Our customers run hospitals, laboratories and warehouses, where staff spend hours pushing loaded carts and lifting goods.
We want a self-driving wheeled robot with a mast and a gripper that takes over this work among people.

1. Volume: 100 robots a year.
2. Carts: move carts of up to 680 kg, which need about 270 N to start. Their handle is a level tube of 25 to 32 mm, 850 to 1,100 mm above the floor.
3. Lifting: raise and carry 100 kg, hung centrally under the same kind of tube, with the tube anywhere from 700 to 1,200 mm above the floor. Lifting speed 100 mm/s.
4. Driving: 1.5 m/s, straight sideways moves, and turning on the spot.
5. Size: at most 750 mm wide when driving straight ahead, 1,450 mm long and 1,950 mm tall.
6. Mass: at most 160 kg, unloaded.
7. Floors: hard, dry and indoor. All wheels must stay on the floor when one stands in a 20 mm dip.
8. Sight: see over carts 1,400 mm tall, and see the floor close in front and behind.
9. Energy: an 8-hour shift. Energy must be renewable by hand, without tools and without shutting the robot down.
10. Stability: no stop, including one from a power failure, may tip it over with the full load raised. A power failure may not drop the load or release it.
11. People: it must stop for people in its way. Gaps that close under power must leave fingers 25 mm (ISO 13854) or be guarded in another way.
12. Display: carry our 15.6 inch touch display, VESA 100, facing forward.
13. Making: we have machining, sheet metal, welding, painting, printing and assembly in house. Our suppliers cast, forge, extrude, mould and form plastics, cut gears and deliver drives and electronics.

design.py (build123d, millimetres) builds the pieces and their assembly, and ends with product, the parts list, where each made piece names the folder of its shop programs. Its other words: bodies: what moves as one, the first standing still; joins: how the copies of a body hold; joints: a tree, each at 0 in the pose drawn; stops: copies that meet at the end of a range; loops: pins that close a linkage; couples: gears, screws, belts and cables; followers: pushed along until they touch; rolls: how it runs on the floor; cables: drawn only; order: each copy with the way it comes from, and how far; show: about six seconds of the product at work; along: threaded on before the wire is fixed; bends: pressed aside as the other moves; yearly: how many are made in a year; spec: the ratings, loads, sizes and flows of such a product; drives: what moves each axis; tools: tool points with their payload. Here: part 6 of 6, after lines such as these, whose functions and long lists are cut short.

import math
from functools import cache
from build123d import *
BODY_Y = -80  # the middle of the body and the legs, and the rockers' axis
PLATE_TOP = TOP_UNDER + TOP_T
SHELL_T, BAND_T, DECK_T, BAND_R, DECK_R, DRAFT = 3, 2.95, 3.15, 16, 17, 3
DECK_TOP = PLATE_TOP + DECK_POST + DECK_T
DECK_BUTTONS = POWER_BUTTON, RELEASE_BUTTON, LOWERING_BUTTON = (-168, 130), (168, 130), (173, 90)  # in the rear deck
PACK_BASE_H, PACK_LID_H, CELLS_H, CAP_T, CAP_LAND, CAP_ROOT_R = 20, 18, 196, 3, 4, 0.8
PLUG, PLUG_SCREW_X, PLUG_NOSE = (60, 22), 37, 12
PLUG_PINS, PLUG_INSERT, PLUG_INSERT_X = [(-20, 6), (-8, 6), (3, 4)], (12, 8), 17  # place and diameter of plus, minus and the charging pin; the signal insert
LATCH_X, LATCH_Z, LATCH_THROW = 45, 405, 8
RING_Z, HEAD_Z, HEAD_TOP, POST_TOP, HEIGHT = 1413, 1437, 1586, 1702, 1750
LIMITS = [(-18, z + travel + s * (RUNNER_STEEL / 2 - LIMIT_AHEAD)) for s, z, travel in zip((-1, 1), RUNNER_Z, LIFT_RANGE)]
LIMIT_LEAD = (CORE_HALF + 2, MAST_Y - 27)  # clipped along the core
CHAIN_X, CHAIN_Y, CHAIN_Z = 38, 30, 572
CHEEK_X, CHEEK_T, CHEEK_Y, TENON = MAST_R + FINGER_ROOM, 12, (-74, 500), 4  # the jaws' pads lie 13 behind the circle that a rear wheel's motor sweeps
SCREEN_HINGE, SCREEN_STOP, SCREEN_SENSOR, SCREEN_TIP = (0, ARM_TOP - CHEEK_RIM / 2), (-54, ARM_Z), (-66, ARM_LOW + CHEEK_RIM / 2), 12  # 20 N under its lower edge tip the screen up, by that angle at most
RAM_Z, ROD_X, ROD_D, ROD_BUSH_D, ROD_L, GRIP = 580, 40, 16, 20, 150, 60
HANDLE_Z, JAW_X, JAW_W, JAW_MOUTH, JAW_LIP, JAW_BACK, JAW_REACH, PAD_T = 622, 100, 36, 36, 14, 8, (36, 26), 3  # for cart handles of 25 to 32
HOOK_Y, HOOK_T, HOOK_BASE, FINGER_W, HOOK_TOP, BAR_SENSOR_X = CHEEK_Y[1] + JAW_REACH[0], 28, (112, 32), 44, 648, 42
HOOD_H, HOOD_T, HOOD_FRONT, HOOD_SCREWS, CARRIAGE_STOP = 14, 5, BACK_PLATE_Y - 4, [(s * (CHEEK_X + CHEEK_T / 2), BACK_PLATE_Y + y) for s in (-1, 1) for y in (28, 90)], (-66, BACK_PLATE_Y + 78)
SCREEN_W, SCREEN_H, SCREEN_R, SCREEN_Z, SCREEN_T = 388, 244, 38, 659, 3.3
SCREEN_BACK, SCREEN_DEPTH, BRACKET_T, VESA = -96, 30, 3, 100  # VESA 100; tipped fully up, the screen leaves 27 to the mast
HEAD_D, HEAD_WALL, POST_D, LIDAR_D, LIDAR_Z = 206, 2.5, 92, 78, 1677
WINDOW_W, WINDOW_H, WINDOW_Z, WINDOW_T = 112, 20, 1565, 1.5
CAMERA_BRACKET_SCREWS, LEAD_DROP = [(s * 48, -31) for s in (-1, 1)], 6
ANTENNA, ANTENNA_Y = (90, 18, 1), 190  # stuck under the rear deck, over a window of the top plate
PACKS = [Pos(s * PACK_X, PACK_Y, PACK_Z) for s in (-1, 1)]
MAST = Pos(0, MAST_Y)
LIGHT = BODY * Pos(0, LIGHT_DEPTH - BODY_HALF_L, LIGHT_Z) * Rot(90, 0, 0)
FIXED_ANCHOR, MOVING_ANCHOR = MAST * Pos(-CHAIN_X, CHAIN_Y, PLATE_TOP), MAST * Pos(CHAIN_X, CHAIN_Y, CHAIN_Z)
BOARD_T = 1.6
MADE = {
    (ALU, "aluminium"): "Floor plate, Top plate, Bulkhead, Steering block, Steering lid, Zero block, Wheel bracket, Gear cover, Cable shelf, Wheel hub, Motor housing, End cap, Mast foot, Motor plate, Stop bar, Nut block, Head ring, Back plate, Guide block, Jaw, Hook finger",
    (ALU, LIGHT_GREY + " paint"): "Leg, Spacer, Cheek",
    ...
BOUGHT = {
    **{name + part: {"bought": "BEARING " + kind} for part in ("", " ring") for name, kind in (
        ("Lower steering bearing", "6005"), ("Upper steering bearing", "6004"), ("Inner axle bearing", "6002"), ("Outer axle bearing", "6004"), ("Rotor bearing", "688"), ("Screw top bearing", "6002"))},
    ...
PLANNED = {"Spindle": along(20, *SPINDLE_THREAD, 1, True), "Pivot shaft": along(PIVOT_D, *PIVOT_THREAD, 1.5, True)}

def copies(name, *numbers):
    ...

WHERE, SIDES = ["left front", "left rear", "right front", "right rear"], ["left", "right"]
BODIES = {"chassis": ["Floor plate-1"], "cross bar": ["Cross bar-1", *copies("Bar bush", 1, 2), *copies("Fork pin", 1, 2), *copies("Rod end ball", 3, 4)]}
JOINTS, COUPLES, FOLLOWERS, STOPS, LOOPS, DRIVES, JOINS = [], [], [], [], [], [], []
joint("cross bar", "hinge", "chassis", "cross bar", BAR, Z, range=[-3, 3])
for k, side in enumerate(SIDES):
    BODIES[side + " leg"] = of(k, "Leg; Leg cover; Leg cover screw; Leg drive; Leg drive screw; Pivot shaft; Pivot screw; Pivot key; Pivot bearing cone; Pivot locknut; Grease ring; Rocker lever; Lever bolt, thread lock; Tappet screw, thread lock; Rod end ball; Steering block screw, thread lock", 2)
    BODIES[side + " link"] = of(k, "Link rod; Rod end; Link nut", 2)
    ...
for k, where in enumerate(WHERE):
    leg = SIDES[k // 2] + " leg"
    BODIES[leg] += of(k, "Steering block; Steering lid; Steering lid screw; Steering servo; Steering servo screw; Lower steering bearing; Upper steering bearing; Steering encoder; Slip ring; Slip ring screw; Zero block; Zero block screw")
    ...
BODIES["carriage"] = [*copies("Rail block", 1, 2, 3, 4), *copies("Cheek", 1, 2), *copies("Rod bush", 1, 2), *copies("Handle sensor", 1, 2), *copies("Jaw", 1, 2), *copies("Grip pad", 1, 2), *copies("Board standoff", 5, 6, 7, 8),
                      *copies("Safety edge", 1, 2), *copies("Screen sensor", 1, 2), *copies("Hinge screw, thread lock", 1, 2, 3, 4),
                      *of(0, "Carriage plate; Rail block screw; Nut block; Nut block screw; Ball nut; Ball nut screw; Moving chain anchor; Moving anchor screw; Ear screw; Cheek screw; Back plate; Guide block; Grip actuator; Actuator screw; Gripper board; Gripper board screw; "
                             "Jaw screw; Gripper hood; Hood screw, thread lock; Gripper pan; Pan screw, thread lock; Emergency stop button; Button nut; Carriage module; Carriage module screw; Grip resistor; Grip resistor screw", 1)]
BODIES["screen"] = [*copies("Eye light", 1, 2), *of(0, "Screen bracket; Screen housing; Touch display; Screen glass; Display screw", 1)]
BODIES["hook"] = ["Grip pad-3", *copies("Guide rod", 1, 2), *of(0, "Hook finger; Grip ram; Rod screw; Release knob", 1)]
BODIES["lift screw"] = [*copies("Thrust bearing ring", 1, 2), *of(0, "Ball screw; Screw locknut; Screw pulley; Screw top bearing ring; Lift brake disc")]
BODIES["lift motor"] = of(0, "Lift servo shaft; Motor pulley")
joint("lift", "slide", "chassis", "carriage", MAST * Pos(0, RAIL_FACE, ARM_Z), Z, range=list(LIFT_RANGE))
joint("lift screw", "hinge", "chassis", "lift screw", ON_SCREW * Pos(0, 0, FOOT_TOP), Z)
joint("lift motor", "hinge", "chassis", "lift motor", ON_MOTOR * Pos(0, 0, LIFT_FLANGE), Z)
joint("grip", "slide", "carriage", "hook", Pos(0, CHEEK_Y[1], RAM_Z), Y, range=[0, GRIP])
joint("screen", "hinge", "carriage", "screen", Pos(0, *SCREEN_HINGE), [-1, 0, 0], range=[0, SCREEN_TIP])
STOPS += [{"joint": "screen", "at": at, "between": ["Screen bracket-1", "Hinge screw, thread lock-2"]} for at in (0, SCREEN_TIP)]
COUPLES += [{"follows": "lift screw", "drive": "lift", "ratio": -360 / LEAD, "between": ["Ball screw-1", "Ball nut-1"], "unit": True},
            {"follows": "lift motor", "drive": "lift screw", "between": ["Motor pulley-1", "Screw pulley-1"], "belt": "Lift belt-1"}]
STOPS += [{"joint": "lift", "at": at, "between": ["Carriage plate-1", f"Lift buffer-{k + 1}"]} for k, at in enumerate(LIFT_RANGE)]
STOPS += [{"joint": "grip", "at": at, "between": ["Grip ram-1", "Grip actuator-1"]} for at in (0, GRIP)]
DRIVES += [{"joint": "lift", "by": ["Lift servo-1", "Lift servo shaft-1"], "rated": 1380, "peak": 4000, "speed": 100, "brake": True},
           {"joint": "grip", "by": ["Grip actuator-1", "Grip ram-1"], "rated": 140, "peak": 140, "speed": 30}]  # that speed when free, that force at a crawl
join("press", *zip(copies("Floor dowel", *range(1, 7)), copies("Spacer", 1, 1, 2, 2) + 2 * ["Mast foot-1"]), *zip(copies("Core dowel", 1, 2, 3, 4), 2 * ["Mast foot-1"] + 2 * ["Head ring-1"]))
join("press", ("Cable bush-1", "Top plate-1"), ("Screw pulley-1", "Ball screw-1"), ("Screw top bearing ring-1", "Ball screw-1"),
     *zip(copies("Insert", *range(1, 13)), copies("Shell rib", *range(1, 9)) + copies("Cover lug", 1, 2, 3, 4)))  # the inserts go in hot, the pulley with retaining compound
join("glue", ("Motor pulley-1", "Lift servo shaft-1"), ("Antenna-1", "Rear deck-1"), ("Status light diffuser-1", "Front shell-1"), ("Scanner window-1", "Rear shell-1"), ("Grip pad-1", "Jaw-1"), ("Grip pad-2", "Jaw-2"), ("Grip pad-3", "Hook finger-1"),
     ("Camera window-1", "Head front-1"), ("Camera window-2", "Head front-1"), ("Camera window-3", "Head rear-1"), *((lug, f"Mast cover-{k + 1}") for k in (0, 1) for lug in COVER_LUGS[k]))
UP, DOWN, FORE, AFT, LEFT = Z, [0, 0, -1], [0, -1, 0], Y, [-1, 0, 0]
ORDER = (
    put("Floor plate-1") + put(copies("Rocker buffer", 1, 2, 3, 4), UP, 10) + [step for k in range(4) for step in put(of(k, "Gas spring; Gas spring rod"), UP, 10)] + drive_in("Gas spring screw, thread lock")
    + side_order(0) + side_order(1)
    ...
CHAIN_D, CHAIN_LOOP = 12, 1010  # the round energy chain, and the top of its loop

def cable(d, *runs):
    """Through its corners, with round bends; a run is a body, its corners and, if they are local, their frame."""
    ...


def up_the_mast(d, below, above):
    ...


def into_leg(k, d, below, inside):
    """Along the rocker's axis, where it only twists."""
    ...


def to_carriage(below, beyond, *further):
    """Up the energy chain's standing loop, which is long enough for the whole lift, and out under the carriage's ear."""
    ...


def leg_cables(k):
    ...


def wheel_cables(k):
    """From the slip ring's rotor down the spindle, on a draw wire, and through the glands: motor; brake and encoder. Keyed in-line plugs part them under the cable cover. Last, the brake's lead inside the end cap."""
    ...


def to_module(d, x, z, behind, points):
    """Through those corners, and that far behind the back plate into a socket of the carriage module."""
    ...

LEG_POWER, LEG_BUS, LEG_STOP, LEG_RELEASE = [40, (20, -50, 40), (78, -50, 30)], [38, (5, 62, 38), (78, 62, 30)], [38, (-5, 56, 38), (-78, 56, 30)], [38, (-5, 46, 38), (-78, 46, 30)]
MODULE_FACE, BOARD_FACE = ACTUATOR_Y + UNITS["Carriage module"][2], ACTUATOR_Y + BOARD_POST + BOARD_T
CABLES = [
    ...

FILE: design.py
    into_leg(1, 7, [(108, 200, 278.6), (108, 200, 320), (108, 95, 320), (79, 60, 310), (79, BODY_Y + 5, 310)], LEG_POWER),  # J8 to the right leg
    cable(6, ("chassis", [(124, 200, 278.6), (124, 200, 345), (124, 70, 345), (95, 45, 345), (95, -4, 345)])),  # J9 to the lift drive
    cable(7, ("chassis", [(140, 200, 278.6), (140, 200, 355), (140, 110, 355), (78, 70, 355), (78, -105, 355), (-100, -105, 355), (-100, -72, 355)])),  # J10 to the brake chopper
    cable(5, ("chassis", [(60, 200, 278.6), (60, 200, 330), (60, 95, 330), (-95, 95, 330), (-95, 95, 390), (-95, -10, 390)])),  # J5 to the 24 V converter
    cable(5, ("chassis", [(76, 200, 278.6), (76, 200, 320), (76, 95, 320), (76, 95, 280), (-95, 95, 280), (-95, -10, 280)])),  # J6 to the 12 V converter
    cable(6, ("chassis", [(95, -4, 390), (95, 78, 390), (55, 92, 380), (55, 135, 374), (30, 135, 374)])),  # lift motor, its encoder and its brake
    cable(6, ("chassis", [(-128, -72, 351), (-128, -98, 351), (-78, -98, 351), (-78, 20, 351), (-114, 49, 310), (-114, 49, 233)])),  # chopper to braking resistor
    cable(3, ("chassis", [(75, 42, LIMITS[0][1] - 4), (75, 42, 445), (73, 39, 434), (73, 39, 400), (135, 39, 400), (135, 20, 390), (135, -4, 390)])),  # lower limit switch
    up_the_mast(4, [(115, -4, 390), (115, 75, 390), (115, 75, 360), (45, 75, 360), (45, 75, 209), (45, -4, 209)], [(45, -4, 1466), (12, 24, 1466), (12, 24, 1444)]),  # lift brake
    up_the_mast(3, [(125, -4, 390), (125, 15, 390), (125, 30, 410), (*LIMIT_LEAD, 410)], [(*LIMIT_LEAD, 1345), (75, 42, 1365), (75, 42, LIMITS[1][1] - 4)]),  # upper limit switch
    cable(4, ("chassis", [(105, -12, 280), (105, 35, 280), (105, 45, 295), (105, 70, 295), (-30, 70, 295), (-40, 70, 310), (-100, 70, 310), (-100, 105, 310)])),  # EtherCAT, computer to gateway
    cable(4, ("chassis", [(115, -12, 280), (115, 15, 280), (145, 15, 280), (145, 15, 345), (115, 15, 345), (115, -4, 345)])),  # EtherCAT, gateway to lift drive
    into_leg(1, 5, [(135, -4, 365), (135, 45, 365), (135, 45, 320), (79, 45, 320), (79, BODY_Y + 5, 320)], LEG_BUS),  # EtherCAT, lift drive to right leg
    into_leg(0, 5, [(-140, 105, 316), (-140, 60, 316), (-79, 60, 320), (-79, BODY_Y + 5, 320)], LEG_BUS),  # EtherCAT, computer to left leg
    cable(4, ("chassis", [(-105, -10, 390), (-105, 95, 390), (-105, 95, 360), (-105, 185, 360), (75, 185, 360), (75, 185, 380)])),  # 24 V to the safety controller
    cable(4, ("chassis", [(-95, -10, 345), (-95, 60, 345), (-35, 60, 345), (-35, 60, 265), (95, 60, 265), (95, 20, 265), (95, 10, 260), (95, -12, 260)])),  # 24 V to the gateway
    cable(3, ("chassis", [(105, 135, 380), (105, 135, 352), (95, 100, 352), (95, 70, 310), (95, 36, 310), (100, 34, 280), (100, 34, 253)])),  # first contactor coil
    cable(3, ("chassis", [(115, 135, 380), (115, 135, 360), (115, 115, 360), (105, 105, 360), (105, 85, 360), (105, 85, 290), (115, 85, 280), (115, 85, 253)])),  # second contactor coil
    cable(4, ("chassis", [(125, 135, 380), (125, 135, 360), (125, 60, 360), (125, 50, 365), (125, 35, 365), (115, 25, 365), (115, -4, 365)])),  # torque off and 24 V, lift
    into_leg(0, 4, [(75, 135, 380), (75, 135, 345), (75, 56, 345), (-73, 56, 345), (-73, 56, 315), (-73, BODY_Y - 5, 315)], LEG_STOP),  # torque off, speed and 24 V, left leg
    into_leg(1, 4, [(145, 135, 380), (145, 135, 330), (115, 135, 330), (115, 90, 330), (73, 60, 315), (73, BODY_Y - 5, 315)], LEG_STOP),  # torque off, speed and 24 V, right leg
    cable(4, ("chassis", [(0, -435, 245), (0, -125, 245), (76, -90, 286), (76, 60, 286), (95, 95, 340), (95, 137, 355), (95, 137, 380)])),  # front radar
    cable(4, ("chassis", [(25, 275, 245), (25, 258, 245), (100, 258, 245), (100, 258, 360), (100, 183, 360), (100, 183, 380)])),  # rear radar
    cable(4, ("chassis", [(128, -72, 351), (128, -95, 351), (73, -95, 346), (73, 70, 346), (85, 160, 351), (85, 160, 380)])),  # release battery to the safety controller
    cable(3, ("chassis", [(*RELEASE_BUTTON, 421), (*RELEASE_BUTTON, 365), (140, 137, 365), (140, 137, 380)])),  # release button's second contact, to the safety controller
    cable(4, ("chassis", [(125, -12, 260), (125, 25, 260), (125, 25, 300), (135, 160, 350), (135, 160, 380)])),  # EtherCAT, gateway to safety controller
    cable(3, ("chassis", [(-100, 49, 233), (-100, 49, 350), (-100, 183, 350), (115, 183, 350), (115, 183, 380)])),  # braking resistor's thermal switch to the safety controller
    cable(3, ("chassis", [(-100, -72, 385), (-100, -95, 385), (-72, -95, 358), (-72, 183, 358), (125, 183, 358), (125, 183, 380)])),  # chopper's fault contact, likewise
    cable(4, ("chassis", [(102, -72, 351), (102, -97, 351), (102, -97, 278), (102, -72, 278)])),  # release battery to the release relay
    *(cable(3, ("chassis", [(*button, 421), (*button, z), (150, 50, z), (150, -96, z), (x, -96, 335), (x, -96, 278), (x, -72, 278)])) for button, x, z in ((RELEASE_BUTTON, 118, 362), (LOWERING_BUTTON, 125, 366))),  # both buttons to the relay
    cable(4, ("chassis", [(130, -12, 280), (130, 14, 280), (74, 14, 280), (74, -95, 280), (103, -95, 261), (103, -72, 261)])),  # gateway's latch outputs to the relay
    *(cable(3, ("chassis", [(118 + 4 * s, -72, 261), (118 + 4 * s, -110, 261), (2 * s, -110, 280), (2 * s, -380, 280), (s * LATCH_X, -380, 280), (s * LATCH_X, -380, 391)])) for s in (-1, 1)),  # relay to each battery latch
    *(into_leg(k, 3, [(x, -72, 244), (x, -104, 244), (s * 68, -104, 244), (s * 68, BODY_Y - 5, 275), (s * 68, BODY_Y - 5, 309)], LEG_RELEASE) for k, s, x in ((0, -1, 110), (1, 1, 104))),  # relay to each leg's wheel brakes
    cable(3, ("chassis", [(122, -72, 244), (122, -98, 244), (80, -98, 244), (80, -98, 300), (80, 20, 300), (105, 20, 345), (105, -4, 345)])),  # relay to the lift brakes' terminals
    up_the_mast(5, [(85, 135, 380), (85, 135, 320), (40, 135, 320), (40, 65, 320), (40, 65, 215), (42, 3, 215)], [(42, 3, 1452), (30, 50, 1500), (0, 60, WINDOW_Z - LEAD_DROP), (0, 116, WINDOW_Z - LEAD_DROP)]),  # stop button on the head
    to_carriage([(75, 164, 380), (75, 164, 360), (-35.5, 164, 360), (-35.5, 92, 360)], [(122, 58, 551), (122, 100, 551), (122, 300, 602), (122, 410, 602), (122, 410, 656), (-100, 410, 656), (-100, 410, 624), (-100, MODULE_FACE, 624)]),  # safe bus and 24 V to the carriage module
    to_carriage([(85, 183, 380), (85, 183, 350), (-35.5, 183, 350), (-35.5, 88, 350)], [(122, 62, 546.5), (122, 110, 546.5), (122, 300, 597), (122, 405, 597), (122, 405, 651), (-108, 405, 651), (-108, 405, 607), (-108, MODULE_FACE, 607)]),  # relay contacts for the gripper's bridge, to the module
    to_carriage([(95, -12, 280), (95, 60, 280), (95, 60, 340), (30, 60, 340), (25, 88, 340), (-39.5, 88, 340)], [(117, 62, 551), (117, 100, 551), (117, 300, 590), (117, 405, 590), (75, 405, 605), (75, BOARD_FACE, 605)]),  # 24 V and CAN to the gripper board
    to_carriage([(-90, 105, 310), (-90, 80, 310), (-90, 80, 340), (-90, 92, 350), (-90, 92, 400), (-39.5, 92, 400)], [(122, 58, 546.5), (122, 25, 546.5), (122, 25, 620), (122, *SCREEN_HINGE)],
                ("screen", [(112, -30, 640), (70, -58, 594), (70, SCREEN_BACK - SCREEN_T, 594)])),  # display, with its supply; it bends on the screen's axis
    cable(CHAIN_D, ("chassis", [(-CHAIN_X, CHAIN_Y, PLATE_TOP + 12), *((s * CHAIN_X, CHAIN_Y, CHAIN_LOOP) for s in (-1, 1))], MAST), ("carriage", [(0, 0, 12)], MOVING_ANCHOR)),  # the energy chain round those four
    cable(5, ("chassis", [(-115, -10, 280), (-115, 0, 280), (-115, 10, 285), (-115, 70, 285), (-125, 85, 285), (-125, 105, 285)])),  # 12 V to the computer
    cable(4, ("chassis", [(-130, -10, 280), (-130, 10, 280), (-130, 10, 345), (-130, 55, 345), (-135, 65, 345), (-135, 125, 345), (-135, 125, 399)])),  # 12 V to the network switch
    cable(5, ("chassis", [(-155, 140, 300), (-180, 140, 300), (-180, 140, 340), (-180, 175, 340), (-135, 175, 340), (-135, 175, 399)])),  # computer to switch
    cable(4, ("chassis", [(-90, 175, 399), (-90, 175, 380), (-90, 240, 380), (-15, 240, 380), (-15, 240, 405)])),  # radio, powered over its network lead
    cable(2, ("chassis", [(17, ANTENNA_Y, DECK_TOP - DECK_T - ANTENNA[2]), (17, ANTENNA_Y, 392), (17, 240, 392), (17, 240, 405)])),  # its antenna
    cable(4, ("chassis", [(-105, 175, 399), (-105, 175, 375), (-50, 175, 375), (-50, 280, 375), (-50, 280, 290), (-25, 280, 290)])),  # rear scanner, likewise
    up_the_mast(5, [(-90, 125, 399), (-90, 125, 340), (-50, 125, 340), (-50, 60, 340), (-50, 60, 215), (-48.3, 3.3, 215)], [(-48.3, 3.3, 1452), (-30, 45, 1495), (0, 60, 1560), (0, 60, LIDAR_Z)]),  # lidar, likewise
    up_the_mast(4, [(-60, 105, 300), (-60, 90, 300), (-40, 80, 300), (-40, 55, 300), (-40, 55, 270), (-40, 65, 260), (-40, 65, 215), (-41.7, 3.3, 215)], [(-41.7, 3.3, 1452), (-20, 40, 1490), (0, 45, 1540), (0, 45, WINDOW_Z - LEAD_DROP), (0, 12, WINDOW_Z - LEAD_DROP)]),  # level camera
    up_the_mast(4, [(-70, 105, 300), (-70, 70, 300), (-40, 70, 300), (-40, 70, 260), (-40, 75, 250), (-40, 75, 209), (-41.7, -3.3, 209)], [(-41.7, -3.3, 1452), (-16, 32, 1485), (0, 32, 1533), (0, -0.5, 1533), (0, -17, 1504.5)]),  # front floor camera
    up_the_mast(4, [(-80, 105, 300), (-80, 70, 300), (-80, 70, 270), (-50, 70, 270), (-50, 70, 209), (-48.3, -3.3, 209)], [(-48.3, -3.3, 1450), (-45, 60, 1485), (0, 80, 1533), (0, 120.5, 1533), (0, 137, 1504.5)]),  # rear floor camera
    cable(3, ("chassis", [(-110, 105, 320), (-110, 85, 320), (-75, 55, 290), (-75, BODY_Y, 290), (0, BODY_Y, 290), (0, BODY_Y, 219)])),  # inertial unit
    cable(3, ("chassis", [(-45, 200, 290), (-35, 200, 290), (-25, 200, 280), (-5, 200, 280), (-5, 245, 280), (-31, 245, 280)])),  # left fan
    cable(3, ("chassis", [(-45, 190, 290), (125, 190, 290), (125, 210, 290), (125, 220, 280), (125, 245, 280), (81, 245, 280)])),  # right fan
    cable(3, ("chassis", [(135, -12, 260), (135, 10, 260), (100, 10, 260), (100, 10, 305), (70, 10, 305), (70, -110, 305), (0, -110, 305), (0, LIGHT.position.Y + BOARD_T, 305)])),  # status light
    cable(4, ("carriage", [(60, BOARD_FACE, 645), (60, 412, 645), (16.5, 412, 631.5)])),  # grip actuator
    cable(3, ("carriage", [(80, BOARD_FACE, 645), (80, 402, 645), (BAR_SENSOR_X, 442, HANDLE_Z), (BAR_SENSOR_X, 470, HANDLE_Z)])),  # right handle sensor
    cable(3, ("carriage", [(55, BOARD_FACE, 605), (55, 402, 599), (-BAR_SENSOR_X, 402, 599), (-BAR_SENSOR_X, 442, HANDLE_Z), (-BAR_SENSOR_X, 470, HANDLE_Z)])),  # left handle sensor
    *(to_module(3, -76 + 4 * s, 624, 40, [(s * BAR_SENSOR_X, 470, HANDLE_Z), (s * BAR_SENSOR_X, 448, HANDLE_Z), (s * 30, 425, 647), (-45, 402, 647)]) for s in (-1, 1)),  # their leads branch to the carriage module
    to_module(3, -78, 607, 42, [(-19, 420, 622), (-40, 420, 622)]),  # the actuator's position switches
    to_module(4, -71, 607, 44, [(34.5, BOARD_FACE, 630), (34.5, 406, 630), (28, 406, 660), (-40, 406, 660)]),  # module to the gripper's bridge
    to_module(3, -72, 590, 40, [(-42, 378, 615), (-42, 402, 615)]),  # grip resistor
    to_module(3, -92, 624, 68, [(CARRIAGE_STOP[0] - 10, CARRIAGE_STOP[1], 648), (-92, CARRIAGE_STOP[1], 648)]),  # stop button on the gripper
    *(to_module(3, x, 607, 42, [(s * 110, *SCREEN_SENSOR), (s * 96, *SCREEN_SENSOR), (s * 96, SCREEN_SENSOR[0], 600), (s * 124, -30, 654), (s * 124, 90, 654), (s * 124, 300, 608), (s * 124, 404, 608), *over])
      for s, x, over in ((-1, -101, []), (1, -88, [(124, 404, 663), (-88, 404, 663)]))),  # screen sensors
    *(to_module(3, x, 590, 39, [(s * CHEEK_X, 300, 552), (s * 115, 300, 552), (s * 115, 300, 586), (s * 124, 330, 586), (s * 124, 401, 586), *over]) for s, x, over in ((-1, -101, []), (1, -94, [(124, 401, 659), (-94, 401, 659)]))),  # safety edges
    *(cable(d, (side + " pack", [(*a, PACK_BASE_H / 2), (*b, PACK_BASE_H)], pack)) for side, pack in zip(SIDES, PACKS) for d, a, b in (
        *((8, (s * PLUG[0] / 2, 0), (s * (PLUG[0] / 2 + 11), 0)) for s in (-1, 1)),  # each pole of the cells to the pack's plug
        (4, (PLUG_PINS[2][0], PLUG[1] / 2), (PLUG_PINS[2][0], 32)), (4, (PLUG_INSERT_X, -PLUG[1] / 2), (PLUG_INSERT_X, -32)))),  # charging pin, and signal insert, to the management board
    *leg_cables(0), *leg_cables(1), *(c for k in range(4) for c in wheel_cables(k)),
]

product = {
    "name": "Proxie wheeled mobile manipulator robot",
    "yearly": 100,
    "pieces": {**{name: {"folder": name.lower().replace(" ", "_"), "material": material, "finish": finish, **({"threads": PLANNED[name]} if name in PLANNED else {})}
                  for (material, finish), names in MADE.items() for name in names.split(", ")}, **BOUGHT},
    "bodies": BODIES, "joins": JOINS, "joints": JOINTS, "stops": STOPS, "loops": LOOPS, "couples": COUPLES, "followers": FOLLOWERS, "drives": DRIVES, "cables": CABLES, "order": ORDER,
    "bends": [[brush, "Carriage plate-1"] for brush in copies("Slot brush", 1, 2)],
    "rolls": {"along": FORE, "wheels": [[where + " wheel", f"Tyre-{k + 1}"] for k, where in enumerate(WHERE)]},
    "tools": [{"on": "Jaw-1", "at": [0, HOOK_Y - 14, HANDLE_Z], "payload_kg": 100}],
    "show": [{"move": {"roll": 500, "grip": GRIP}, "seconds": 1.2}, {"move": {"lift": 330}, "seconds": 1.2}, {"move": {"grip": 5}, "seconds": 0.6}, {"light": True, "seconds": 0.2},
             {"move": {"lift": 400, "roll": 0}, "seconds": 1.2}, {"move": {"lift": 640}, "seconds": 0.8}, {"move": {where + " steering": 90 for where in WHERE}, "seconds": 1}, {"move": {"lift": 0, **{where + " steering": 0 for where in WHERE}}, "seconds": 1.4}],
    "spec": {"grams": 120000, "size": [662, None, HEIGHT], "volts": 48, "watts": 230, "run_hours": 8, "mates": [["Touch display-1", "VESA 100"]]},
}
